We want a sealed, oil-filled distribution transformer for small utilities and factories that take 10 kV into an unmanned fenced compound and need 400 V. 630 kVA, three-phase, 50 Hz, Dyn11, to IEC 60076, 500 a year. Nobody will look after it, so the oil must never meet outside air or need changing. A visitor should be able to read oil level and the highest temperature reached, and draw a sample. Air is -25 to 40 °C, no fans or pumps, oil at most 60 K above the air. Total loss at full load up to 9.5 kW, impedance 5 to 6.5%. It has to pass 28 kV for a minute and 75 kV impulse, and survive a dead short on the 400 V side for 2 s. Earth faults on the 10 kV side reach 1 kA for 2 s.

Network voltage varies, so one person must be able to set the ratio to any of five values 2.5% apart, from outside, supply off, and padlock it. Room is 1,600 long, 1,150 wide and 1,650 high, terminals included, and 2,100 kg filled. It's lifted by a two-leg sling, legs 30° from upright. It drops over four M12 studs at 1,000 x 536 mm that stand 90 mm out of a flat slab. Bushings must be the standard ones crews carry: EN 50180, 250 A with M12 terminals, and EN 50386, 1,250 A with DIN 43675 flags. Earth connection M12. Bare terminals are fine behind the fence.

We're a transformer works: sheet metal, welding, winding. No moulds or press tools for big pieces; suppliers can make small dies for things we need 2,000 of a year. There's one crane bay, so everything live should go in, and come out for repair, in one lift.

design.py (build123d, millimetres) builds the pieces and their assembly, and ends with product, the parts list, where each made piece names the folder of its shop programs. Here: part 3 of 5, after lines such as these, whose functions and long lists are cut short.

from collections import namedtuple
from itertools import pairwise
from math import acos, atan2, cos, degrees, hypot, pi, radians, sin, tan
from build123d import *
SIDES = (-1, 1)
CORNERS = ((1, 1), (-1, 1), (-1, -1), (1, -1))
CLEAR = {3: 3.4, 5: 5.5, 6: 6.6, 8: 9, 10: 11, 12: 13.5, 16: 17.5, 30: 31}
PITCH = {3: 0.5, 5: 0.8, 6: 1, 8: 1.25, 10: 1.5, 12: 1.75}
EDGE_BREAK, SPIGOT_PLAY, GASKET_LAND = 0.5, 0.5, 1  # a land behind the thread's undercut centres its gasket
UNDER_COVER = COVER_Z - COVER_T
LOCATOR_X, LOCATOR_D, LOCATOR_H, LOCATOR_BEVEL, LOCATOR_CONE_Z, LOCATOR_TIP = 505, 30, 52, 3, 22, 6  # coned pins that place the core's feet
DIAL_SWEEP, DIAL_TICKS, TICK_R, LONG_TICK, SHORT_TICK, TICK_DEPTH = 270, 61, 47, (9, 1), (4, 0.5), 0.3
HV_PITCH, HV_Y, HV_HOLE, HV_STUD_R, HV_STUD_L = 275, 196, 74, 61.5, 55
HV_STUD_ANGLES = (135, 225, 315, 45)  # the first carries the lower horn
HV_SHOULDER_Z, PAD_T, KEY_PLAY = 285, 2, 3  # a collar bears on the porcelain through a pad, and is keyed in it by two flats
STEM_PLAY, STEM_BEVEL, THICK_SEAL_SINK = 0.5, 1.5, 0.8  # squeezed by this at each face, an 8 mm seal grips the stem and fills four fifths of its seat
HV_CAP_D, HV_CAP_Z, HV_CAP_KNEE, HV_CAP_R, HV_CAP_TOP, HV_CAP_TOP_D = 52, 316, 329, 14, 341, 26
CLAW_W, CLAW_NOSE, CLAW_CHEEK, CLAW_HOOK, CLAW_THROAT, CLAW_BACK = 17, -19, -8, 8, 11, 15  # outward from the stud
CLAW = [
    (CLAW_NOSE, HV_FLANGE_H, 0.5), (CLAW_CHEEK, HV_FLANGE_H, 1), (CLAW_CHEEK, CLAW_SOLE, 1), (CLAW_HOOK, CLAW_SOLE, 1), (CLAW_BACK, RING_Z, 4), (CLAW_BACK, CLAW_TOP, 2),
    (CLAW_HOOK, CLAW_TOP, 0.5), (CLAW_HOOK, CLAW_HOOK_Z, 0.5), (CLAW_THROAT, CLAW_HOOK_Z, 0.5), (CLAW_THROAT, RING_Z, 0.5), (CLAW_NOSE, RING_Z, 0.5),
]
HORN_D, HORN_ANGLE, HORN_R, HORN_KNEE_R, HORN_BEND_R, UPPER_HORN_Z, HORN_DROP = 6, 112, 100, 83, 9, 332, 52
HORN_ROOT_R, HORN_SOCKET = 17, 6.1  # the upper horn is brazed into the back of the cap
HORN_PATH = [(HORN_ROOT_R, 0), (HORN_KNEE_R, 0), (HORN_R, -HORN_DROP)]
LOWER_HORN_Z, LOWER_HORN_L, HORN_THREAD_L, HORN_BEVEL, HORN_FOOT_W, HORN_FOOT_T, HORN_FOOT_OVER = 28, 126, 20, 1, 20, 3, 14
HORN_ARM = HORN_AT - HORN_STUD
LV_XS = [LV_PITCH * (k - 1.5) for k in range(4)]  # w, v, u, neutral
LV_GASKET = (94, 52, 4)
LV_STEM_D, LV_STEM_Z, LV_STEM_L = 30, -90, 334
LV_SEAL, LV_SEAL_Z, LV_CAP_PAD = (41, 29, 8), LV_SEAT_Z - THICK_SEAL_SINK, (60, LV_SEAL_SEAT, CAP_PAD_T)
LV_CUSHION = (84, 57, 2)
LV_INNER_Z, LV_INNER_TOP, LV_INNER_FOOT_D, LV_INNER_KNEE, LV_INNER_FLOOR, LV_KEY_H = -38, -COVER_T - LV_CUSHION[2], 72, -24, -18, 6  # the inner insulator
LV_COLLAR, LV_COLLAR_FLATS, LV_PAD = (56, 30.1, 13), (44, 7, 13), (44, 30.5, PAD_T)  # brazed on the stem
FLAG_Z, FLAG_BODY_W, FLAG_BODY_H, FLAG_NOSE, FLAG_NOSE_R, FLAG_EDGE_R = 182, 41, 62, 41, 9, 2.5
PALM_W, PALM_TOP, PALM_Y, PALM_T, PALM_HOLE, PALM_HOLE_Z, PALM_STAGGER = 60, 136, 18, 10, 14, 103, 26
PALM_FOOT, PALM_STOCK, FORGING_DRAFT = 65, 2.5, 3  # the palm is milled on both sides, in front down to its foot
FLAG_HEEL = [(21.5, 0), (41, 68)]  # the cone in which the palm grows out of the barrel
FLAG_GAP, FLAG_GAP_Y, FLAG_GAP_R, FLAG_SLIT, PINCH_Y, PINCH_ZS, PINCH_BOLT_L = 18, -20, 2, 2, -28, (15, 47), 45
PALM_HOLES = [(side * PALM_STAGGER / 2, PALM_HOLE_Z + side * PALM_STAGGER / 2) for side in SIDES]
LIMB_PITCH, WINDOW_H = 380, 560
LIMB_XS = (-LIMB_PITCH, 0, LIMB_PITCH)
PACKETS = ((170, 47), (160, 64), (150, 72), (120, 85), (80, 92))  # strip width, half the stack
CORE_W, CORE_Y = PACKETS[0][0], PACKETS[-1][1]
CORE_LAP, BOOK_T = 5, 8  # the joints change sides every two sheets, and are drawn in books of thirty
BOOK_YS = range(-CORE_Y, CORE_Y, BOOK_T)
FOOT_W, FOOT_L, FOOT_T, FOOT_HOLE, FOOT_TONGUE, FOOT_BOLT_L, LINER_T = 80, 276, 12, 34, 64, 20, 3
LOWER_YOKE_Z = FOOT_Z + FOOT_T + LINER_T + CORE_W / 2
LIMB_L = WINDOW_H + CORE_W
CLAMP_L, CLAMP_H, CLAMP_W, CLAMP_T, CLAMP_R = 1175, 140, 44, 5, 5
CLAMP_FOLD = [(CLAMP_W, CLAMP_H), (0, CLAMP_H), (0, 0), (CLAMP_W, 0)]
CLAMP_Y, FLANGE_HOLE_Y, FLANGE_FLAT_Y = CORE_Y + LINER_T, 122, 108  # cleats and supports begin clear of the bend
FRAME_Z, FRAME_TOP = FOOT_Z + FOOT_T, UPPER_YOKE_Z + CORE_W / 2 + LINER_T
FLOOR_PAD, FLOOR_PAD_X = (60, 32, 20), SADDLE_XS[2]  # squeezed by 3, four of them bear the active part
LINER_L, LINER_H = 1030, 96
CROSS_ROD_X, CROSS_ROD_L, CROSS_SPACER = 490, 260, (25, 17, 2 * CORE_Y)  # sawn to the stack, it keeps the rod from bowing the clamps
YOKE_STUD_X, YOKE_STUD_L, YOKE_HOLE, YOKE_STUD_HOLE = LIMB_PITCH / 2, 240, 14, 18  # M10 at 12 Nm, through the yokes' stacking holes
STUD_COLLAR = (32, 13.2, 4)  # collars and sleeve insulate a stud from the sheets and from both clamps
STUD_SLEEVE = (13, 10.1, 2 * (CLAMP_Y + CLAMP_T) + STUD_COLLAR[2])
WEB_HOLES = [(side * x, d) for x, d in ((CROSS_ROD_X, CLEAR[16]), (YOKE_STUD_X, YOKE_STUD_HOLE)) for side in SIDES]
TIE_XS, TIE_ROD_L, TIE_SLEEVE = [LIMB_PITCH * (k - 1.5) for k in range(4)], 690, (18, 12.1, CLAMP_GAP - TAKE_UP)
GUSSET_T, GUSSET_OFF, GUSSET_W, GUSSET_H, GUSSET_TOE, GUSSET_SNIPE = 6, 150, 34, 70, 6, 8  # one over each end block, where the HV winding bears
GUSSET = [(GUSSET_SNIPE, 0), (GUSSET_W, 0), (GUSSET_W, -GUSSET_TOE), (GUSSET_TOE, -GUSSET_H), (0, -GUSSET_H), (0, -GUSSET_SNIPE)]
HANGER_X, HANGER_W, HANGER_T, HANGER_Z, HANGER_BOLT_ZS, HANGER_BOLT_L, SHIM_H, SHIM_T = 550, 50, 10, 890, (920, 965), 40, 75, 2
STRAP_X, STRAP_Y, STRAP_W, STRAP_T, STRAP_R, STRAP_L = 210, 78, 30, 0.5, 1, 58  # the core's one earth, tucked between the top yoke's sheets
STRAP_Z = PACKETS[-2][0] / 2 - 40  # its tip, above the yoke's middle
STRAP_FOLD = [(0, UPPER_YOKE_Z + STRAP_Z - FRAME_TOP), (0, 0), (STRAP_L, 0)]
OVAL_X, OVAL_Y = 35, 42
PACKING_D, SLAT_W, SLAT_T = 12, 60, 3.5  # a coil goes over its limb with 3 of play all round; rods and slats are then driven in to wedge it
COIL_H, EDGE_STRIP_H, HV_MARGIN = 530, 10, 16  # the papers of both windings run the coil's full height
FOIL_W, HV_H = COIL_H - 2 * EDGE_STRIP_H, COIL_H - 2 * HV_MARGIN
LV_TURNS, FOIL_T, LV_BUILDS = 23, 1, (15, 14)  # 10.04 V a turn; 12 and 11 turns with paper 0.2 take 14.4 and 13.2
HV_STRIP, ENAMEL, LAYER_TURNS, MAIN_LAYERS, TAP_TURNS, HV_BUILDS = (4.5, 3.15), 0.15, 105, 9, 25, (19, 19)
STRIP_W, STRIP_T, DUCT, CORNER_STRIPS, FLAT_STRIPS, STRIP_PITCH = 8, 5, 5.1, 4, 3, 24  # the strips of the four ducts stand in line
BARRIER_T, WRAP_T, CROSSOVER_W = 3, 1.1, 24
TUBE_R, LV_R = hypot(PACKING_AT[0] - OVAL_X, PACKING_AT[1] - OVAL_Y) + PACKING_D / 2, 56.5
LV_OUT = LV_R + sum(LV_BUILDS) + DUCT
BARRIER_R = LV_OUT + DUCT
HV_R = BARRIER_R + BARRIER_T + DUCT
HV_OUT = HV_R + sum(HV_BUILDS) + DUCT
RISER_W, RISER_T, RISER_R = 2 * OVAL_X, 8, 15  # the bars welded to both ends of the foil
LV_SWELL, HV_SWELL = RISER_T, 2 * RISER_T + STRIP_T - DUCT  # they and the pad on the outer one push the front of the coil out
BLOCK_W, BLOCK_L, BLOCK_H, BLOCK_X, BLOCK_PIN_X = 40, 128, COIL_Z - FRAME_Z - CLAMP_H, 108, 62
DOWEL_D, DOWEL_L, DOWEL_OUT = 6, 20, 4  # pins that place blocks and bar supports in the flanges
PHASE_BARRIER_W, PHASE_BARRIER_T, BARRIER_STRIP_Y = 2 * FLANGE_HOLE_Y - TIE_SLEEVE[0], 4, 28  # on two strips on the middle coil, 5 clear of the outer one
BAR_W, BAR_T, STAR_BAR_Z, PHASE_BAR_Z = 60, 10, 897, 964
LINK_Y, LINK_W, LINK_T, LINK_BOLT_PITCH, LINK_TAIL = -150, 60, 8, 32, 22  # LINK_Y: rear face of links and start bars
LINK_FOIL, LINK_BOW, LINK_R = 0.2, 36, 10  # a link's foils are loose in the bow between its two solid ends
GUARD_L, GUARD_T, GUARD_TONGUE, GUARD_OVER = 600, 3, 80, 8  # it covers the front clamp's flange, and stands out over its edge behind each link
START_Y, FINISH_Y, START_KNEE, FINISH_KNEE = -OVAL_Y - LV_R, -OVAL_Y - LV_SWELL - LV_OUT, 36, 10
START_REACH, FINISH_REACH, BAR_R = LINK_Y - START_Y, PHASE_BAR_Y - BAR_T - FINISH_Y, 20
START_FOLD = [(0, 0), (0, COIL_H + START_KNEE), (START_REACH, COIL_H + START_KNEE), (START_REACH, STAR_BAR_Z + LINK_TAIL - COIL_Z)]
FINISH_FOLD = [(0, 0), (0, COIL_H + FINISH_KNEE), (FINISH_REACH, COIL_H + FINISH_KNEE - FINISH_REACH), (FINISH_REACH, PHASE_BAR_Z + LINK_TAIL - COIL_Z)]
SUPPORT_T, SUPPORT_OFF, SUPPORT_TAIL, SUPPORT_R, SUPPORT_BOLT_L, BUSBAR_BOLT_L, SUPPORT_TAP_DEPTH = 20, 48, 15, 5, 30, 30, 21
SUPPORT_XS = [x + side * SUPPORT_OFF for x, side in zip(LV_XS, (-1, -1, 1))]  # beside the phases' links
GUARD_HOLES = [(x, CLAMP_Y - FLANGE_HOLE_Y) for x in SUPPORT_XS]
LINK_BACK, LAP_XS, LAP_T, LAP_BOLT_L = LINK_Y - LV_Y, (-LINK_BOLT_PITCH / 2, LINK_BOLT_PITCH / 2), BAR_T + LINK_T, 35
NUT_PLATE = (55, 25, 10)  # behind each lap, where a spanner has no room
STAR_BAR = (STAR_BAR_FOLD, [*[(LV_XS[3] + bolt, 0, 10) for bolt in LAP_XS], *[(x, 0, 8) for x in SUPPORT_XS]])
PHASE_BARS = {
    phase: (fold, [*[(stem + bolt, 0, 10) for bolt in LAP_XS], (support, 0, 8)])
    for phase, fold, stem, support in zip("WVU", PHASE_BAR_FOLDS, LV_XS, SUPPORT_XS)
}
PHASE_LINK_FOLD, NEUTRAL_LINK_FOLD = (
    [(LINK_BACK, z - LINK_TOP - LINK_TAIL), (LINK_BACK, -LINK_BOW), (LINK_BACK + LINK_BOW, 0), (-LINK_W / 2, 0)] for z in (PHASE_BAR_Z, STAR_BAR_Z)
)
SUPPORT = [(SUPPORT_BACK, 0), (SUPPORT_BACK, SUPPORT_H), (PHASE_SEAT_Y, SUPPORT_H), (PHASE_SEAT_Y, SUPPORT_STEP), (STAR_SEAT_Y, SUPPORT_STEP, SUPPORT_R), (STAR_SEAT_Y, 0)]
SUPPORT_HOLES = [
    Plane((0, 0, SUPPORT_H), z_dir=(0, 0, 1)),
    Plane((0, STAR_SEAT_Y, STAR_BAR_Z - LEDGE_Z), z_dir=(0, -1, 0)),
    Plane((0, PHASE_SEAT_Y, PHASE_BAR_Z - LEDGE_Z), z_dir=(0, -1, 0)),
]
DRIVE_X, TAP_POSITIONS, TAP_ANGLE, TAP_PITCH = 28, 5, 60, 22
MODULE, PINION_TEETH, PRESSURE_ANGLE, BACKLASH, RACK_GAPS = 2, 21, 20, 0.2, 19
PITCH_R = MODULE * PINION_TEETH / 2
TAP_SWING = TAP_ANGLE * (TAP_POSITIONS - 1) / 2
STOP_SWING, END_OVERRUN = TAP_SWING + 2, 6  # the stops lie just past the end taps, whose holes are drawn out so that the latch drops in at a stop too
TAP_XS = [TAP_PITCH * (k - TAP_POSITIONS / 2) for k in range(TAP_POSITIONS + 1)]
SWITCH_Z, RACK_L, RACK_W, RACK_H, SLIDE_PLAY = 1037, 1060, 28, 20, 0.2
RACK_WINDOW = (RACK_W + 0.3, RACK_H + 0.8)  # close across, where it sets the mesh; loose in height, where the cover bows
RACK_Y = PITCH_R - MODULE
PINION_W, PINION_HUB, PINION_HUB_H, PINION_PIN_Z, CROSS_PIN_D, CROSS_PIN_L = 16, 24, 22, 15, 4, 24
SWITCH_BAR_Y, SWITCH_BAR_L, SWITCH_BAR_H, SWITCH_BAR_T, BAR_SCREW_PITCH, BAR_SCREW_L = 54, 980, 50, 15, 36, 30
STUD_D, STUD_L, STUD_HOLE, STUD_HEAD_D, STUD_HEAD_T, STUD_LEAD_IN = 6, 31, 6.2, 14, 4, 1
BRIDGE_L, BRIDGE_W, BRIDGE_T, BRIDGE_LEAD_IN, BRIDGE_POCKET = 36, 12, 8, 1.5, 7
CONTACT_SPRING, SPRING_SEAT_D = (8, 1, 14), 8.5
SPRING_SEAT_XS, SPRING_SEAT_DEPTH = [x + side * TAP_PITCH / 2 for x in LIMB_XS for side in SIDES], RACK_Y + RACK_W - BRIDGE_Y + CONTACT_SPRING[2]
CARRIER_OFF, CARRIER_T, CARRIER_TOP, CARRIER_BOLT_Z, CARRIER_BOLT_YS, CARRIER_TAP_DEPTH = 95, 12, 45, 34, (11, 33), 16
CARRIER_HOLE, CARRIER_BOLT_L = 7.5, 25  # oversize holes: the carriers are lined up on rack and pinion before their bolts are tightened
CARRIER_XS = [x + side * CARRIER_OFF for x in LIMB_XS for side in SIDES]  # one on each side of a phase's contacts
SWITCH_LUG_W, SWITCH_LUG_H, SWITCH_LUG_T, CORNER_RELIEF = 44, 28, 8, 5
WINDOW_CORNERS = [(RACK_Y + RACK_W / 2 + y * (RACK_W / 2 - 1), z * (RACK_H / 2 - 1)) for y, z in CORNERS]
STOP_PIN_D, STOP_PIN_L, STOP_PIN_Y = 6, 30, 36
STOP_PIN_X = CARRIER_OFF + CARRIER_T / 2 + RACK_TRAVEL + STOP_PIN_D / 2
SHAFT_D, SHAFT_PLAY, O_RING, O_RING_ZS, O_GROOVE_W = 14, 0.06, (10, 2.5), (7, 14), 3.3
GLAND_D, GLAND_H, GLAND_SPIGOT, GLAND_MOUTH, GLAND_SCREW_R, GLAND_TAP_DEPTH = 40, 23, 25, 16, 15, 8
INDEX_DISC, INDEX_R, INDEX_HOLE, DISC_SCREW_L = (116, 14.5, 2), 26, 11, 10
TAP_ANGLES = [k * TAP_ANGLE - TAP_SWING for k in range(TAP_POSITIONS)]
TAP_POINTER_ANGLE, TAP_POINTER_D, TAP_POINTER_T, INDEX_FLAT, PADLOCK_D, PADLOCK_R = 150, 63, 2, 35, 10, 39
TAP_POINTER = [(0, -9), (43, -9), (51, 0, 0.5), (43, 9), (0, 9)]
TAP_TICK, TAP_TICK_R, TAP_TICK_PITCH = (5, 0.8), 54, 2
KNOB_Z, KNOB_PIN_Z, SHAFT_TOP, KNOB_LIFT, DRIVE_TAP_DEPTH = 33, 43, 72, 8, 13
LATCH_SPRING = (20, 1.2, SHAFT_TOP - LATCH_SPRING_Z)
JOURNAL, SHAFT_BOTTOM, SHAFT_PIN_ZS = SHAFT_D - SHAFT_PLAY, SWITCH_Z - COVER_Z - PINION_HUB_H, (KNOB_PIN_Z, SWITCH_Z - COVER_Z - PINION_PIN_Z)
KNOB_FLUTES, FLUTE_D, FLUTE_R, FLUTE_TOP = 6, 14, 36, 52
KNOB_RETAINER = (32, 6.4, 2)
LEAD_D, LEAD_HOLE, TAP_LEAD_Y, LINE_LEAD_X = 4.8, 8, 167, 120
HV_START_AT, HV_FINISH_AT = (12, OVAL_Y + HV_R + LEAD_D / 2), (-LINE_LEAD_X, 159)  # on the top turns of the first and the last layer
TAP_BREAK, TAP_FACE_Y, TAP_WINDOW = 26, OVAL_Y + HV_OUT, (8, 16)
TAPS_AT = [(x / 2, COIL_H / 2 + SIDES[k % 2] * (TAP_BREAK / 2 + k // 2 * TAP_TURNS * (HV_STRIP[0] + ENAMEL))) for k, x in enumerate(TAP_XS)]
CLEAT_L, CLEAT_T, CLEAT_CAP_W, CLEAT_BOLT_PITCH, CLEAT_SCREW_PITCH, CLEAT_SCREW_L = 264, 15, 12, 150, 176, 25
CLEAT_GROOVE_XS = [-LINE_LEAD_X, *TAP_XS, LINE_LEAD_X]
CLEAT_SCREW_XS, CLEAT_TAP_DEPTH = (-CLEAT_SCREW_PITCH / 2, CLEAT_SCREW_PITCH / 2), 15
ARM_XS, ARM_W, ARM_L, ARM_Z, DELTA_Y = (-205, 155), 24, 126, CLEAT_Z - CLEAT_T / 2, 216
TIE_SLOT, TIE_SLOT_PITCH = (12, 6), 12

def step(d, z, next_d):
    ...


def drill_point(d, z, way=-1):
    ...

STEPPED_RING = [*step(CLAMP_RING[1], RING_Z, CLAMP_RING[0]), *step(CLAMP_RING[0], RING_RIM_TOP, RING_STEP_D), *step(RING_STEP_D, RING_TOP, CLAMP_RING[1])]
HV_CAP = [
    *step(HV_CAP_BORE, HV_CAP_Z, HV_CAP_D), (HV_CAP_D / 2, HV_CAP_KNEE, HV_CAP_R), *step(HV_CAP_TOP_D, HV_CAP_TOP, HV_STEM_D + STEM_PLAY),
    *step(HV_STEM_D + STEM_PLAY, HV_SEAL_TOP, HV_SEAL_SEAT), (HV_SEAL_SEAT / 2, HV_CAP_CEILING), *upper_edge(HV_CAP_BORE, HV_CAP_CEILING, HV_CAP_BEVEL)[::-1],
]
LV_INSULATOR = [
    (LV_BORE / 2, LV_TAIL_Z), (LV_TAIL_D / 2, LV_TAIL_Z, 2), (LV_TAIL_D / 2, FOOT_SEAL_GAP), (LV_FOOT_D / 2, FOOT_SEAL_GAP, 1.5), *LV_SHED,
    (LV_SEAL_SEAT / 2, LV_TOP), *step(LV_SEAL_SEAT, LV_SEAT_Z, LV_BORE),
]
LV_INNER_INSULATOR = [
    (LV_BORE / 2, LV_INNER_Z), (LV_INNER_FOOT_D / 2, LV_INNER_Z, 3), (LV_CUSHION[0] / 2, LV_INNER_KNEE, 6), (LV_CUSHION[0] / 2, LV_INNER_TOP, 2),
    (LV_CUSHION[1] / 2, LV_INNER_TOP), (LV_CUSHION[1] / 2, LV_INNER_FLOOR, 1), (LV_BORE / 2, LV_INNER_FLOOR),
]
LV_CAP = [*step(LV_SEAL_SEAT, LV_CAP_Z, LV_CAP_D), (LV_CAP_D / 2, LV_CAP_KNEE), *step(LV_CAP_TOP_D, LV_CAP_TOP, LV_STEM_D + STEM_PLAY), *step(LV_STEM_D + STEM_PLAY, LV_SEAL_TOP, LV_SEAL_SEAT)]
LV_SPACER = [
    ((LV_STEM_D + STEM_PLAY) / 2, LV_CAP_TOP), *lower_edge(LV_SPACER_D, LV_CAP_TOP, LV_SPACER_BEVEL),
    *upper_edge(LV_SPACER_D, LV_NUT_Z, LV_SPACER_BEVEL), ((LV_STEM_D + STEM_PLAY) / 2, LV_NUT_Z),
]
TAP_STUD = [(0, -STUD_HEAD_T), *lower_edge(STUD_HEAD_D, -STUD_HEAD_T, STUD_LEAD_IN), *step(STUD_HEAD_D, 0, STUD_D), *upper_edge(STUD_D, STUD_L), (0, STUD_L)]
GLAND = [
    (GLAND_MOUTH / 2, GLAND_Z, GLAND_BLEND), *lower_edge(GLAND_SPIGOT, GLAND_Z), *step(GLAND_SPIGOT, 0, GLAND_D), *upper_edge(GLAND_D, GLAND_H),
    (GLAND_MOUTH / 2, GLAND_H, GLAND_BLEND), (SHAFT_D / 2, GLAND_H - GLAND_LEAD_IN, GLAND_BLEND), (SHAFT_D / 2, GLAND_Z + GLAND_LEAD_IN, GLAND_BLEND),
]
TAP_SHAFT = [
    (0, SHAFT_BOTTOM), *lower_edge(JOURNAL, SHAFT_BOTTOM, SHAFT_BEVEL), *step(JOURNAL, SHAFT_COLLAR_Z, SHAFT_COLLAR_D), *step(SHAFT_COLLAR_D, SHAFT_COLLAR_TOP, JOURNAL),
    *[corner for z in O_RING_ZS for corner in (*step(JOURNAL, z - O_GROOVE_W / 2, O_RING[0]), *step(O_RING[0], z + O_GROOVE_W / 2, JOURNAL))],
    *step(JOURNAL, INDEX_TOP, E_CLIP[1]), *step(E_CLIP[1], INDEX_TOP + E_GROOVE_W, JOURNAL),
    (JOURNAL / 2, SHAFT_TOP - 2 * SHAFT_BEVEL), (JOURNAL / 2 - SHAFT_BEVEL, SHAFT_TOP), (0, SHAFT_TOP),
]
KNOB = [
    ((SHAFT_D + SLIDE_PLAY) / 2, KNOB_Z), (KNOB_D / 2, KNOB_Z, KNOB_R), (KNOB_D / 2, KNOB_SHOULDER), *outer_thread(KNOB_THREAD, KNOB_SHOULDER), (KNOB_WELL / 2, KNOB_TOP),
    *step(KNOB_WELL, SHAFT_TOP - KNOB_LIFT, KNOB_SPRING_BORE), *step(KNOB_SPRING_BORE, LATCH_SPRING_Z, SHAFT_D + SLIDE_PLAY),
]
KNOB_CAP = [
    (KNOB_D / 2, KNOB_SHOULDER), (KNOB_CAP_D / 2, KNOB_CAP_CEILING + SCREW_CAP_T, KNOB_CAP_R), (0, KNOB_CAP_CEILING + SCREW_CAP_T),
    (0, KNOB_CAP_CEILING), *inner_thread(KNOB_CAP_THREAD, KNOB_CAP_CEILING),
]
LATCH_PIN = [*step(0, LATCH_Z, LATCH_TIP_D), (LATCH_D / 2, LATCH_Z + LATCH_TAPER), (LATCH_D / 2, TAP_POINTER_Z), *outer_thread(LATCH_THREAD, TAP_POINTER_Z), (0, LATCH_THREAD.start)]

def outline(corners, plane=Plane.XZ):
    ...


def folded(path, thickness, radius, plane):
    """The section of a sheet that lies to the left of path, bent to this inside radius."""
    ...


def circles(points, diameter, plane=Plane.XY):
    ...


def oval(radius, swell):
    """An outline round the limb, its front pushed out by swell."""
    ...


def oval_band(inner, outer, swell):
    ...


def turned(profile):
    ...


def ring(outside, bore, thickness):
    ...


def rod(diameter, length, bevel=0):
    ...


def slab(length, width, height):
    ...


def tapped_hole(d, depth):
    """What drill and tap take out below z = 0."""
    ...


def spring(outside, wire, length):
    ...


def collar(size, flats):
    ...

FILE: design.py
def make_hv_cap():
    with BuildPart() as cap:
        revolve(outline(HV_CAP), Axis.Z)
        socket = turned([*step(0, HV_CAP_D, HORN_SOCKET), *drill_point(HORN_SOCKET, HORN_ROOT_R)])
        with Locations(Location((0, 0, UPPER_HORN_Z), (0, 90, 0))):
            add(socket, mode=Mode.SUBTRACT)
    return cap.part


def make_clamp_ring():
    with BuildPart() as flange:
        revolve(outline(STEPPED_RING), Axis.Z)
        with PolarLocations(HV_STUD_R, len(HV_STUD_ANGLES), HV_STUD_ANGLES[0]):
            Hole(CLEAR[10] / 2)
    return flange.part


def make_claw():
    with BuildPart() as claw:
        extrude(outline(CLAW), CLAW_W / 2, both=True)
        Hole(CLEAR[10] / 2)
    return claw.part


def make_upper_horn():
    with BuildPart() as horn:
        with BuildLine(Plane.XZ):
            FilletPolyline(*HORN_PATH, radius=HORN_BEND_R)
        with BuildSketch(Plane.YZ.offset(HORN_ROOT_R)):
            Circle(HORN_D / 2)
        sweep()
    return horn.part


def make_lower_horn():
    return rod(HORN_D, LOWER_HORN_L, HORN_BEVEL)


def make_horn_foot():
    span = HORN_ARM.length + HORN_FOOT_OVER
    with BuildPart() as foot:
        with BuildSketch():
            with Locations((span / 2, 0)):
                SlotCenterToCenter(span, HORN_FOOT_W)
            Circle(CLEAR[10] / 2, mode=Mode.SUBTRACT)
            with Locations((HORN_ARM.length, 0)):
                Circle(CLEAR[6] / 2, mode=Mode.SUBTRACT)
        extrude(amount=HORN_FOOT_T)
    return foot.part


def make_lv_insulator():
    return turned(LV_INSULATOR)


def make_lv_inner_insulator():
    """The slot across its underside keeps the stem's collar from turning."""
    with BuildPart() as insulator:
        revolve(outline(LV_INNER_INSULATOR), Axis.Z)
        with BuildSketch(Plane.XY.offset(LV_INNER_Z)):
            Rectangle(LV_COLLAR_FLATS[0] + KEY_PLAY, LV_CUSHION[0])
        extrude(amount=LV_KEY_H, mode=Mode.SUBTRACT)
    return insulator.part


def make_lv_collar():
    return collar(LV_COLLAR, LV_COLLAR_FLATS)


def make_lv_pad():
    return ring(*LV_PAD)


def make_lv_gasket():
    return ring(*LV_GASKET)


def make_lv_cushion():
    return ring(*LV_CUSHION)


def make_lv_seal():
    return ring(*LV_SEAL)


def make_lv_cap_pad():
    return ring(*LV_CAP_PAD)


def make_lv_cap():
    return turned(LV_CAP)


def make_lv_spacer():
    return turned(LV_SPACER)


def make_lv_stem():
    return rod(LV_STEM_D, LV_STEM_L, STEM_BEVEL)

def flag_forging():
    """Parted on x = 0, with draft to both sides."""
    front, back = PALM_Y - PALM_STOCK, PALM_Y + PALM_T + PALM_STOCK
    side = [(-FLAG_NOSE, 0, FLAG_NOSE_R), (back - PALM_T / 2, 0), (back - PALM_T / 2, FLAG_BODY_H), (-FLAG_NOSE, FLAG_BODY_H, FLAG_NOSE_R)]
    palm = [(front, FLAG_NOSE_R), (back, FLAG_NOSE_R), (back, PALM_TOP), (front, PALM_TOP)]
    with BuildPart() as forging:
        extrude(outline(side, Plane.YZ), FLAG_BODY_W / 2, taper=FORGING_DRAFT)
        fillet(forging.faces().sort_by(Axis.X)[-1].edges(), FLAG_EDGE_R)
        extrude(outline(palm, Plane.YZ), PALM_W / 2, taper=FORGING_DRAFT)
        fillet(forging.faces().sort_by(Axis.X)[-1].edges().sort_by(Axis.Z)[-1], FLAG_EDGE_R)
        fillet(forging.edges().sort_by_distance((FLAG_BODY_W / 4, front, FLAG_BODY_H))[0], FLAG_GAP_R)
        revolve(outline([*FLAG_HEEL, (PALM_W, FLAG_HEEL[1][1]), (PALM_W, 0)]), Axis.Z, 90, mode=Mode.SUBTRACT)
        mirror(about=Plane.YZ)
    return forging.part


def make_flag():
    """Screwed on the stem and pinched by two bolts across its slit."""
    with BuildPart() as flag:
        add(flag_forging())
        for y, z, way in ((PALM_Y, PALM_FOOT, Align.MAX), (PALM_Y + PALM_T, 0, Align.MIN)):
            with Locations((0, y, z)):
                Box(PALM_W, PALM_T, PALM_TOP, align=(Align.CENTER, way, Align.MIN), mode=Mode.SUBTRACT)
        with BuildSketch():
            Circle(LV_STEM_D / 2)
            Rectangle(FLAG_SLIT, FLAG_NOSE, align=(Align.CENTER, Align.MAX))
            with Locations((0, FLAG_GAP_Y)):
                RectangleRounded(FLAG_GAP, FLAG_NOSE, FLAG_GAP_R, align=(Align.CENTER, Align.MAX))
        extrude(amount=PALM_FOOT, mode=Mode.SUBTRACT)
        extrude(circles(PALM_HOLES, PALM_HOLE, Plane.XZ), -PALM_Y - PALM_T, mode=Mode.SUBTRACT)
        pinch = [(PINCH_Y, z) for z in PINCH_ZS]
        extrude(circles(pinch, CLEAR[10], Plane.YZ), FLAG_BODY_W / 2, mode=Mode.SUBTRACT)
        extrude(circles(pinch, 10, Plane.YZ), -FLAG_BODY_W / 2, mode=Mode.SUBTRACT)
    return flag.part


# ======== Core and clamping frame


def stacked(length, offcuts, turn=0):
    """Packets of strips between two corners of the core. offcuts(lap) outlines what the shear takes off; lap changes sign from book to book."""
    with BuildPart() as stack:
        for width, depth in PACKETS:
            with BuildSketch(Plane.XZ):
                Rectangle(length + width, width, rotation=turn)
            extrude(amount=depth, both=True)
        for k, side in enumerate(SIDES):
            cuts = [outline(corners, Plane.XZ.offset(y)).face() for y in BOOK_YS[k::2] for corners in offcuts(side * CORE_LAP)]
            extrude(cuts, BOOK_T, dir=Plane.XZ.z_dir, mode=Mode.SUBTRACT)
    return stack.part


def mitre(at):
    """What a cut at 45 degrees takes off a strip's end, as (along, across)."""
    return [(at + CORE_W, -CORE_W), (at + CORE_W, CORE_W), (at - CORE_W, CORE_W)]


def make_yoke():
    def offcuts(lap):
        ends = [[(side * x, z) for x, z in mitre(LIMB_PITCH + lap)] for side in SIDES]
        return [*ends, [(0, lap), (CORE_W, CORE_W + lap), (-CORE_W, CORE_W + lap)]]

    with BuildPart() as yoke:
        add(stacked(2 * LIMB_PITCH, offcuts))
        extrude(circles([(side * YOKE_STUD_X, 0) for side in SIDES], YOKE_HOLE, Plane.XZ), CORE_Y, both=True, mode=Mode.SUBTRACT)
    return yoke.part


def make_top_yoke():
    """It is fitted turned over about x. Two of its sheets part for the earth strap, which the clamps then squeeze between them."""
    with BuildPart() as yoke:
        add(make_yoke())
        with Locations((STRAP_X, -STRAP_Y, -STRAP_Z)):
            Box(STRAP_W, STRAP_T, CORE_W, align=(Align.CENTER, Align.MIN, Align.MAX), mode=Mode.SUBTRACT)
    return yoke.part


def make_outer_limb():
    return stacked(LIMB_L, lambda lap: [[(-x, end * z) for z, x in mitre(LIMB_L / 2 - lap)] for end in SIDES], 90)


def make_centre_limb():
    return stacked(LIMB_L, lambda lap: [[(side * x, end * z) for z, x in mitre(LIMB_L / 2 - lap)] for side, end in CORNERS], 90)


def yoke_clamp(outer_holes, inner_holes=()):
    """A channel open to +y. Its outer flange lies on z = 0, its inner one bears on the coils; holes are (x, screw or pin)."""
    hole_y, dowels = FLANGE_HOLE_Y - CLAMP_Y, [(x + side * BLOCK_PIN_X, DOWEL_D) for x in LIMB_XS for side in SIDES]
    with BuildPart() as clamp:
        extrude(folded(CLAMP_FOLD, CLAMP_T, CLAMP_R, Plane.YZ), CLAMP_L / 2, both=True)
        for x, diameter in WEB_HOLES:
            extrude(circles([(x, LOWER_YOKE_Z - FRAME_Z)], diameter, Plane.XZ), -CLAMP_T, mode=Mode.SUBTRACT)
        for z, holes in ((CLAMP_T, outer_holes), (CLAMP_H, [*inner_holes, *dowels, *[(x, 12) for x in TIE_XS]])):
            for x, screw in holes:
                with Locations((x, hole_y, z)):
                    Hole(CLEAR[screw] / 2, CLAMP_T)
    return clamp.part


def make_lower_clamp():
    return yoke_clamp([(side * LIMB_PITCH, 10) for side in SIDES])


def upper_clamp(*holes):
    with BuildPart() as clamp:
        add(yoke_clamp(*holes))
        bolts = [(side * HANGER_X, FRAME_TOP - z) for side in SIDES for z in HANGER_BOLT_ZS]
        extrude(circles(bolts, CLEAR[12], Plane.XZ), -CLAMP_T, mode=Mode.SUBTRACT)
    return clamp.part


def make_front_clamp():
    return upper_clamp([(x, 8) for x in SUPPORT_XS], [(x, DOWEL_D) for x in SUPPORT_XS])


def make_rear_clamp():
    """It is fitted turned over about y, so its x runs against the product's."""
    cleats = [(x + side * CLEAT_BOLT_PITCH / 2, 8) for x in LIMB_XS for side in SIDES]
    return upper_clamp([*cleats, *[(-x, 8) for x in (STRAP_X, *ARM_XS)]])


def make_clamp_gusset():
    with BuildPart() as gusset:
        extrude(outline(GUSSET, Plane.YZ), GUSSET_T / 2, both=True)
    return gusset.part


def make_yoke_liner():
    with BuildPart() as liner:
        with BuildSketch(Plane.XZ):
            Rectangle(LINER_L, LINER_H)
            for x, diameter in WEB_HOLES:
                with Locations((x, 0)):
                    Circle(diameter / 2, mode=Mode.SUBTRACT)
        extrude(amount=LINER_T / 2, both=True)
    return liner.part


def make_cross_spacer():
    return ring(*CROSS_SPACER)


def make_stud_sleeve():
    return ring(*STUD_SLEEVE)


def make_stud_collar():
    return ring(*STUD_COLLAR)


def make_core_earth_strap():
    with BuildPart() as strap:
        extrude(folded(STRAP_FOLD, STRAP_T, STRAP_R, Plane.YZ), STRAP_W / 2, both=True)
        with Locations((0, FLANGE_HOLE_Y - STRAP_Y)):
            Hole(CLEAR[8] / 2)
    return strap.part


def make_core_foot():
    """Its tongue reaches out from under the yoke to the pin on the tank's floor."""
    reach = LOCATOR_X - LIMB_PITCH
    with BuildPart() as foot:
        with BuildSketch() as plate:
            RectangleRounded(FOOT_W, FOOT_L, FOOT_T)
            with Locations((reach / 2, 0)):
                SlotCenterToCenter(reach, FOOT_TONGUE)
            fillet(plate.vertices().sort_by_distance((FOOT_W / 2, 0, 0))[:2], FOOT_T)
            with Locations((reach, 0)):
                Circle(FOOT_HOLE / 2, mode=Mode.SUBTRACT)
            with GridLocations(0, 2 * FLANGE_HOLE_Y, 1, 2):
                Circle(10 / 2, mode=Mode.SUBTRACT)
        extrude(amount=FOOT_T)
    return foot.part


def make_floor_pad():
    return slab(*FLOOR_PAD)


def make_foot_pad():
    return slab(FOOT_W, 2 * CLAMP_Y, LINER_T)


def make_tie_sleeve():
    return ring(*TIE_SLEEVE)


def dowel_hole():
    """What the drill takes out above z = 0."""
    return turned([*step(0, 0, DOWEL_D), *drill_point(DOWEL_D, DOWEL_L - DOWEL_OUT, 1)[::-1]])


def make_end_block():
    hole = dowel_hole()
    with BuildPart() as block:
        add(slab(BLOCK_L, BLOCK_W, BLOCK_H))
        with Locations((BLOCK_PIN_X - BLOCK_X, 0)):
            add(hole, mode=Mode.SUBTRACT)
    return block.part


def make_phase_barrier():
    return slab(PHASE_BARRIER_T, PHASE_BARRIER_W, WINDOW_H)


# ======== Coils


def oval_tube(inner, outer, swell, height=COIL_H):
    with BuildPart() as tube:
        extrude(oval_band(inner, outer, swell), height)
    return tube.part


def padded_tube(inner, outer, bore_swell, swell, bar_y):
    """A tube with a bar's seat in its front, from bar_y outward. Graded strips build it up to the bar on both sides, so that the next layer is backed all round."""
    with BuildPart() as tube:
        with BuildSketch():
            add(oval(outer, swell))
            add(oval(inner, bore_swell), mode=Mode.SUBTRACT)
            with Locations((0, bar_y)):
                Rectangle(RISER_W, swell - bore_swell, align=(Align.CENTER, Align.MAX), mode=Mode.SUBTRACT)
        extrude(amount=COIL_H)
    return tube.part


def winding(inner, builds, swell, height):
    """Two builds with an oil duct between them; the conductor crosses it at the front."""
    duct = inner + builds[0]
    with BuildPart() as coil:
        with BuildSketch():
            add(oval_band(inner, duct, swell))
            add(oval_band(duct + DUCT, duct + DUCT + builds[1], swell))
            with Locations((0, -OVAL_Y - swell - duct - DUCT / 2)):
                Rectangle(CROSSOVER_W, 2 * DUCT)
        extrude(amount=height)
    return coil.part


def make_lv_winding():
    """Aluminium foil, with resin-dotted paper between its turns that stands out to the coil's full height."""
    return winding(LV_R, LV_BUILDS, LV_SWELL, FOIL_W)


def make_inner_edge_strip():
    """Pressboard as thick as the foil, wound in beside it between the paper's margins; the blocks bear on this, not on the foil."""
    return oval_tube(LV_R, LV_R + LV_BUILDS[0], LV_SWELL, EDGE_STRIP_H)


def make_outer_edge_strip():
    return oval_tube(LV_OUT - LV_BUILDS[1], LV_OUT, LV_SWELL, EDGE_STRIP_H)


def make_hv_winding():
    """Enamelled aluminium strip, wound against the foil's hand, which gives Dyn11: nine main layers, and a tenth that holds the four tap steps."""
    return winding(HV_R, HV_BUILDS, HV_SWELL, HV_H)


def hv_margin(inner, outer, lead_at):
    """Pressboard as thick as the HV strip, wound in at the end of each layer between the paper's margins; a line lead rises through its notch."""
    with BuildPart() as margin:
        add(oval_tube(inner, outer, HV_SWELL, HV_MARGIN))
        with Locations(lead_at):
            Hole(LEAD_HOLE / 2)
    return margin.part


def make_inner_hv_margin():
    return hv_margin(HV_R, HV_R + HV_BUILDS[0], HV_START_AT)


def make_outer_hv_margin():
    return hv_margin(HV_OUT - HV_BUILDS[1], HV_OUT, HV_FINISH_AT)


def make_core_tube():
    return padded_tube(TUBE_R, LV_R, 0, LV_SWELL, START_Y)


def make_barrier_tube():
    return padded_tube(BARRIER_R, BARRIER_R + BARRIER_T, LV_SWELL, HV_SWELL, FINISH_Y - DUCT)


def make_outer_wrap():
    """The tap leads come out through windows in its back."""
    with BuildPart() as wrap:
        add(oval_tube(HV_OUT, HV_OUT + WRAP_T, HV_SWELL))
        with BuildSketch(Plane.XZ.offset(-TAP_FACE_Y)):
            with Locations(*TAPS_AT):
                SlotOverall(*TAP_WINDOW[::-1], rotation=90)
        extrude(amount=-WRAP_T, mode=Mode.SUBTRACT)
    return wrap.part


def coil_flats(swell):
    """The middles of the oval's right, rear, left and front side at radius 0, with x outward."""
    middles = ((OVAL_X, -LV_SWELL / 2), (0, OVAL_Y), (-OVAL_X, -LV_SWELL / 2), (0, -OVAL_Y - swell))
    return [Pos(at) * Rot(0, 0, 90 * k) for k, at in enumerate(middles)]


def make_duct_strip():
    return slab(STRIP_T, STRIP_W, COIL_H)


def make_bar_pad():
    """It keeps the HV winding as far from the finish bar as from the foil."""
    return slab(RISER_W, STRIP_T, COIL_H)


def make_packing_rod():
    return rod(PACKING_D, COIL_H)


def make_packing_slat():
    return slab(SLAT_T, SLAT_W, COIL_H)


# ======== LV bars and HV cleats


def make_start_bar():
    """From the foil's inner end, forward under the clamp and up to the star bar, to which it is welded."""
    with BuildPart() as bar:
        extrude(folded(START_FOLD, RISER_T, RISER_R, Plane.YZ), RISER_W / 2, both=True)
    return bar.part


def make_finish_bar():
    """From the foil's outer end, cranked at 45 degrees, up to its phase bar, to which it is welded."""
    with BuildPart() as bar:
        extrude(folded(FINISH_FOLD, RISER_T, RISER_R, Plane.YZ), RISER_W / 2, both=True)
    return bar.part


def busbar(path, holes):
    """A bar on edge, in front of path, which runs toward -x."""
    with BuildPart() as bar:
        extrude(folded(path, BAR_T, BAR_R, Plane.XY), BAR_W / 2, both=True)
        for x, y, screw in holes:
            extrude(circles([(x, 0)], CLEAR[screw], Plane.XZ.offset(-y)), BAR_T, mode=Mode.SUBTRACT)
    return bar.part


def make_star_bar():
    return busbar(*STAR_BAR)


def make_phase_bar_u():
    return busbar(*PHASE_BARS["U"])


def make_phase_bar_v():
    return busbar(*PHASE_BARS["V"])


def make_phase_bar_w():
    return busbar(*PHASE_BARS["W"])


def make_bar_support():
    """It holds a phase bar and the star bar against the forces of a short circuit."""
    with BuildPart() as support:
        extrude(outline(SUPPORT, Plane.YZ), SUPPORT_T / 2, both=True)
        hole = tapped_hole(8, SUPPORT_TAP_DEPTH)
        with Locations(*SUPPORT_HOLES):
            add(hole, mode=Mode.SUBTRACT)
        add(dowel_hole(), mode=Mode.SUBTRACT)
    return support.part


def make_nut_plate():
    with BuildPart() as plate:
        add(slab(*NUT_PLATE))
        with Locations(*[(x, 0) for x in LAP_XS]):
            Hole(10 / 2)
    return plate.part


def make_link_guard():
    """It keeps the links' foils off the earthed flange when a short circuit throws them about."""
    with BuildPart() as guard:
        with BuildSketch():
            Rectangle(GUARD_L, CLAMP_W, align=(Align.CENTER, Align.MAX))
            with Locations(*[(x, 0) for x in LV_XS]):
                Rectangle(GUARD_TONGUE, CLAMP_W + GUARD_OVER, align=(Align.CENTER, Align.MAX))
            with Locations(*GUARD_HOLES):
                Circle(CLEAR[8] / 2, mode=Mode.SUBTRACT)
        extrude(amount=GUARD_T)
    return guard.part


def foil_pack(path):
    with BuildPart() as pack:
        extrude(folded(path, LINK_T, LINK_R, Plane.YZ), LINK_W / 2, both=True)
    return pack.part


def link(path):
    """A pack of copper foils from the stem, at the origin, round a slack bow and down to the bar: the cover moves without loading the porcelain."""
    with BuildPart() as strap:
        add(foil_pack(path))
        Hole(CLEAR[30] / 2)
        extrude(circles([(x, path[0][1] + LINK_TAIL) for x in LAP_XS], CLEAR[10], Plane.XZ.offset(-LINK_BACK)), LINK_T, mode=Mode.SUBTRACT)
    return strap.part


def make_phase_link():
    return link(PHASE_LINK_FOLD)


def make_neutral_link():
    return link(NEUTRAL_LINK_FOLD)


def cleat_half(width):
    """A jaw from y = 0 to -width, grooved for a coil's finish, its six taps and its start."""
    with BuildPart() as jaw:
        Box(CLEAT_L, width, CLEAT_T, align=(Align.CENTER, Align.MAX, Align.CENTER))
        with Locations(*[(x, 0) for x in CLEAT_GROOVE_XS]):
            Hole(LEAD_D / 2)
    return jaw.part


def make_cleat():
    with BuildPart() as cleat:
        add(cleat_half(TAP_LEAD_Y - FLANGE_FLAT_Y))
        hole = tapped_hole(6, CLEAT_TAP_DEPTH)
        with Locations(*[Location((x, 0, 0), (-90, 0, 0)) for x in CLEAT_SCREW_XS]):
            add(hole, mode=Mode.SUBTRACT)
        with Locations(*[(side * CLEAT_BOLT_PITCH / 2, FLANGE_HOLE_Y - TAP_LEAD_Y) for side in SIDES]):
            Hole(CLEAR[8] / 2)
    return cleat.part


def make_cleat_cap():
    with BuildPart() as cap:
        add(cleat_half(CLEAT_CAP_W))
        extrude(circles([(x, 0) for x in CLEAT_SCREW_XS], CLEAR[6], Plane.XZ), CLEAT_CAP_W, mode=Mode.SUBTRACT)
    return cap.part


def make_lead_arm():
    with BuildPart() as arm:
        Box(ARM_W, ARM_L, CLEAT_T, align=(Align.CENTER, Align.MIN, Align.MIN))
        with Locations((0, FLANGE_HOLE_Y - FLANGE_FLAT_Y)):
            Hole(CLEAR[8] / 2)
        with BuildSketch():
            with Locations((0, DELTA_Y - FLANGE_FLAT_Y)), GridLocations(0, TIE_SLOT_PITCH, 1, 2):
                SlotOverall(*TIE_SLOT)
        extrude(amount=CLEAT_T, mode=Mode.SUBTRACT)
    return arm.part


# ======== Tap switch


def make_gland():
    with BuildPart() as gland:
        revolve(outline(GLAND), Axis.Z)
        hole = tapped_hole(5, GLAND_TAP_DEPTH)
        with Locations(*[(0, side * GLAND_SCREW_R, GLAND_H) for side in SIDES]):
            add(hole, mode=Mode.SUBTRACT)
    return gland.part


def tap_ticks():
    """Where the strokes lie: one at the tap that has all the turns, five at that with the fewest."""
    strokes = [(turn, n - k / 2) for k, turn in enumerate(TAP_ANGLES[::-1]) for n in range(k + 1)]
    return [Rot(0, 0, TAP_POINTER_ANGLE + turn) * Pos(TAP_TICK_R, n * TAP_TICK_PITCH) for turn, n in strokes]


def make_index_disc():
    outside, bore, thickness = INDEX_DISC
    end_holes = [CenterArc((0, 0), INDEX_R, 180 + side * TAP_SWING, side * END_OVERRUN) for side in SIDES]
    with BuildPart() as disc:
        with BuildSketch():
            Circle(outside / 2)
            with PolarLocations(INDEX_FLAT, 1, TAP_POINTER_ANGLE + 180):
                Rectangle(outside, outside, align=(Align.MIN, Align.CENTER), mode=Mode.SUBTRACT)
            Circle(bore / 2, mode=Mode.SUBTRACT)
            with PolarLocations(INDEX_R, TAP_POSITIONS - 2, 180 - TAP_ANGLE, 2 * TAP_ANGLE, endpoint=True):
                Circle(INDEX_HOLE / 2, mode=Mode.SUBTRACT)
            for centre_line in end_holes:
                SlotArc(centre_line, INDEX_HOLE, mode=Mode.SUBTRACT)
            with PolarLocations(PADLOCK_R, TAP_POSITIONS, TAP_POINTER_ANGLE - TAP_SWING, 2 * TAP_SWING, endpoint=True):
                Circle(PADLOCK_D / 2, mode=Mode.SUBTRACT)
            with PolarLocations(GLAND_SCREW_R, 2, 90):
                Circle(CLEAR[5] / 2, mode=Mode.SUBTRACT)
        extrude(amount=thickness)
        with BuildSketch(Plane.XY.offset(thickness)):
            with Locations(*tap_ticks()):
                Rectangle(*TAP_TICK)
        extrude(amount=-TICK_DEPTH, mode=Mode.SUBTRACT)
    return disc.part


def make_tap_pointer():
    """It fits round the shaft, and the latch pin's shoulder clamps it under the knob."""
    with BuildPart() as pointer:
        with BuildSketch():
            Circle(TAP_POINTER_D / 2)
            add(outline(TAP_POINTER, Plane.XY), rotation=TAP_POINTER_ANGLE)
            Circle((SHAFT_D + SPIGOT_PLAY) / 2, mode=Mode.SUBTRACT)
            SlotCenterToCenter(CROSS_PIN_L, CLEAR[5], rotation=90, mode=Mode.SUBTRACT)
            with Locations((-INDEX_R, 0)):
                Circle(STUD_HOLE / 2, mode=Mode.SUBTRACT)
            with PolarLocations(PADLOCK_R, 1, TAP_POINTER_ANGLE):
                Circle(PADLOCK_D / 2, mode=Mode.SUBTRACT)
        extrude(amount=TAP_POINTER_T)
    return pointer.part


def make_tap_shaft():
    with BuildPart() as shaft:
        revolve(outline(TAP_SHAFT), Axis.Z)
        hole = tapped_hole(6, DRIVE_TAP_DEPTH)
        with Locations((0, 0, SHAFT_TOP)):
            add(hole, mode=Mode.SUBTRACT)
        extrude(circles([(0, z) for z in SHAFT_PIN_ZS], CROSS_PIN_D, Plane.XZ), SHAFT_D, both=True, mode=Mode.SUBTRACT)
    return shaft.part


def drive_slot():
    with BuildSketch() as slot:
        SlotCenterToCenter(CROSS_PIN_L, CROSS_PIN_D + SLIDE_PLAY, rotation=90)
    return slot.sketch


def make_tap_knob():
    """Lifted against its spring, it draws the latch pin out of the disc; its slot drives the shaft's cross pin."""
    with BuildPart() as knob:
        revolve(outline(KNOB), Axis.Z)
        extrude(drive_slot(), KNOB_PIN_Z + CROSS_PIN_D / 2, mode=Mode.SUBTRACT)
        with BuildSketch():
            with PolarLocations(FLUTE_R, KNOB_FLUTES, 90):
                Circle(FLUTE_D / 2)
        extrude(amount=FLUTE_TOP, mode=Mode.SUBTRACT)
        hole = tapped_hole(6, DRIVE_TAP_DEPTH)
        with Locations(Location((-INDEX_R, 0, KNOB_Z), (180, 0, 0))):
            add(hole, mode=Mode.SUBTRACT)
    return knob.part


def make_knob_cap():
    return turned(KNOB_CAP)


def make_knob_retainer():
    return ring(*KNOB_RETAINER)


def make_latch_pin():
    return turned(LATCH_PIN)


def make_latch_spring():
    return spring(*LATCH_SPRING)


def make_pinion():
    pressure = radians(PRESSURE_ANGLE)
    base, root, tip = PITCH_R * cos(pressure), PITCH_R - 1.25 * MODULE, PITCH_R + MODULE

    def flank(radius, side):
        roll = acos(min(base / radius, 1))
        angle = (pi * MODULE / 2 - BACKLASH) / (2 * PITCH_R) + tan(pressure) - pressure - tan(roll) + roll
        return side * radius * sin(angle), radius * cos(angle)

    with BuildSketch() as tooth:
        with BuildLine():
            for side in SIDES:
                Polyline((0, 0), flank(base, side))
                Spline(*[flank(base + (tip - base) * (k / 6) ** 2, side) for k in range(7)])
            ThreePointArc(flank(tip, -1), (0, tip), flank(tip, 1))
        make_face()
    with BuildPart() as pinion:
        with BuildSketch():
            Circle(root)
            with PolarLocations(0, PINION_TEETH):
                add(tooth.sketch)
        extrude(amount=PINION_W / 2, both=True)
        extrude(circles([(0, 0)], PINION_HUB), PINION_HUB_H)
        Hole(SHAFT_D / 2)
        extrude(circles([(0, PINION_PIN_Z)], CROSS_PIN_D, Plane.XZ), PINION_HUB, both=True, mode=Mode.SUBTRACT)
    return pinion.part


def bridge_pockets():
    with BuildSketch(Plane.XZ.offset(-RACK_W)) as pockets:
        with Locations(*[(x, 0) for x in LIMB_XS]):
            SlotOverall(BRIDGE_L + SLIDE_PLAY, BRIDGE_W + SLIDE_PLAY)
    return pockets.sketch


def make_contact_rack():
    """Teeth in its front face, y = 0; a pocket and two spring seats for each bridge in its back."""
    lean, depth = tan(radians(PRESSURE_ANGLE)), 2.25 * MODULE
    mouth = pi * MODULE / 4 + MODULE * lean
    gap = outline([(-mouth, 0), (mouth, 0), (mouth - depth * lean, depth), (depth * lean - mouth, depth)], Plane.XY)
    back = Plane.XZ.offset(-RACK_W)
    with BuildPart() as rack:
        with BuildSketch():
            Rectangle(RACK_L, RACK_W, align=(Align.CENTER, Align.MIN))
            with Locations((DRIVE_X, 0)), GridLocations(pi * MODULE, 0, RACK_GAPS, 1):
                add(gap, mode=Mode.SUBTRACT)
            with Locations(*[(side * STOP_PIN_X, STOP_PIN_Y - RACK_Y) for side in SIDES]):
                Circle(STOP_PIN_D / 2, mode=Mode.SUBTRACT)
        extrude(amount=RACK_H / 2, both=True)
        extrude(bridge_pockets(), BRIDGE_POCKET, mode=Mode.SUBTRACT)
        extrude(circles([(x, 0) for x in SPRING_SEAT_XS], SPRING_SEAT_D, back), SPRING_SEAT_DEPTH, mode=Mode.SUBTRACT)
    return rack.part


def make_contact_bridge():
    with BuildPart() as bridge:
        with BuildSketch():
            SlotOverall(BRIDGE_L, BRIDGE_W)
        extrude(amount=BRIDGE_T)
        chamfer(bridge.edges().group_by(Axis.Z)[-1], BRIDGE_LEAD_IN)
    return bridge.part


def make_contact_spring():
    return spring(*CONTACT_SPRING)


def make_tap_stud():
    return turned(TAP_STUD)


def make_stud_bar():
    with BuildPart() as bar:
        with BuildSketch(Plane.XZ):
            Rectangle(SWITCH_BAR_L, SWITCH_BAR_H)
            with Locations(*[(x + tap, 0) for x in LIMB_XS for tap in TAP_XS]):
                Circle(STUD_HOLE / 2, mode=Mode.SUBTRACT)
            with Locations(*[(x, side * BAR_SCREW_PITCH / 2) for x in CARRIER_XS for side in SIDES]):
                Circle(CLEAR[5] / 2, mode=Mode.SUBTRACT)
        extrude(amount=-SWITCH_BAR_T)
    return bar.part

def make_carrier():
    """It guides the rack in its window and carries the stud bar on its rear edge."""
    with BuildPart() as carrier:
        with BuildSketch(Plane.YZ):
            with Locations((0, -SWITCH_BAR_H / 2)):
                Rectangle(SWITCH_BAR_Y, SWITCH_BAR_H / 2 + CARRIER_TOP, align=Align.MIN)
            with Locations((RACK_Y + RACK_W / 2, 0)):
                Rectangle(*RACK_WINDOW, mode=Mode.SUBTRACT)
            with Locations(*WINDOW_CORNERS):
                Circle(CORNER_RELIEF / 2, mode=Mode.SUBTRACT)
            with Locations(*[(y, CARRIER_BOLT_Z) for y in CARRIER_BOLT_YS]):
                Circle(CARRIER_HOLE / 2, mode=Mode.SUBTRACT)
        extrude(amount=CARRIER_T / 2, both=True)
        hole = tapped_hole(5, CARRIER_TAP_DEPTH)
        with Locations(*[Location((0, SWITCH_BAR_Y, side * BAR_SCREW_PITCH / 2), (-90, 0, 0)) for side in SIDES]):
            add(hole, mode=Mode.SUBTRACT)
    return carrier.part


def make_carrier_lug():
    with BuildPart() as lug:
        with BuildSketch(Plane.YZ):
            Rectangle(SWITCH_LUG_W, SWITCH_LUG_H, align=(Align.MIN, Align.MAX))
            with Locations(*[(y, SWITCH_Z + CARRIER_BOLT_Z - UNDER_COVER) for y in CARRIER_BOLT_YS]):
                Circle(6 / 2, mode=Mode.SUBTRACT)
        extrude(amount=SWITCH_LUG_T)
    return lug.part


# ======== Threads, in each piece's own coordinates


def thread(male, d, start, end, pitch=None):
    start, end = ([0, 0, at] if isinstance(at, (int, float)) else at for at in (start, end))
    return {"male": male, "d": d, "pitch": pitch or PITCH[d], "from": start, "to": end}
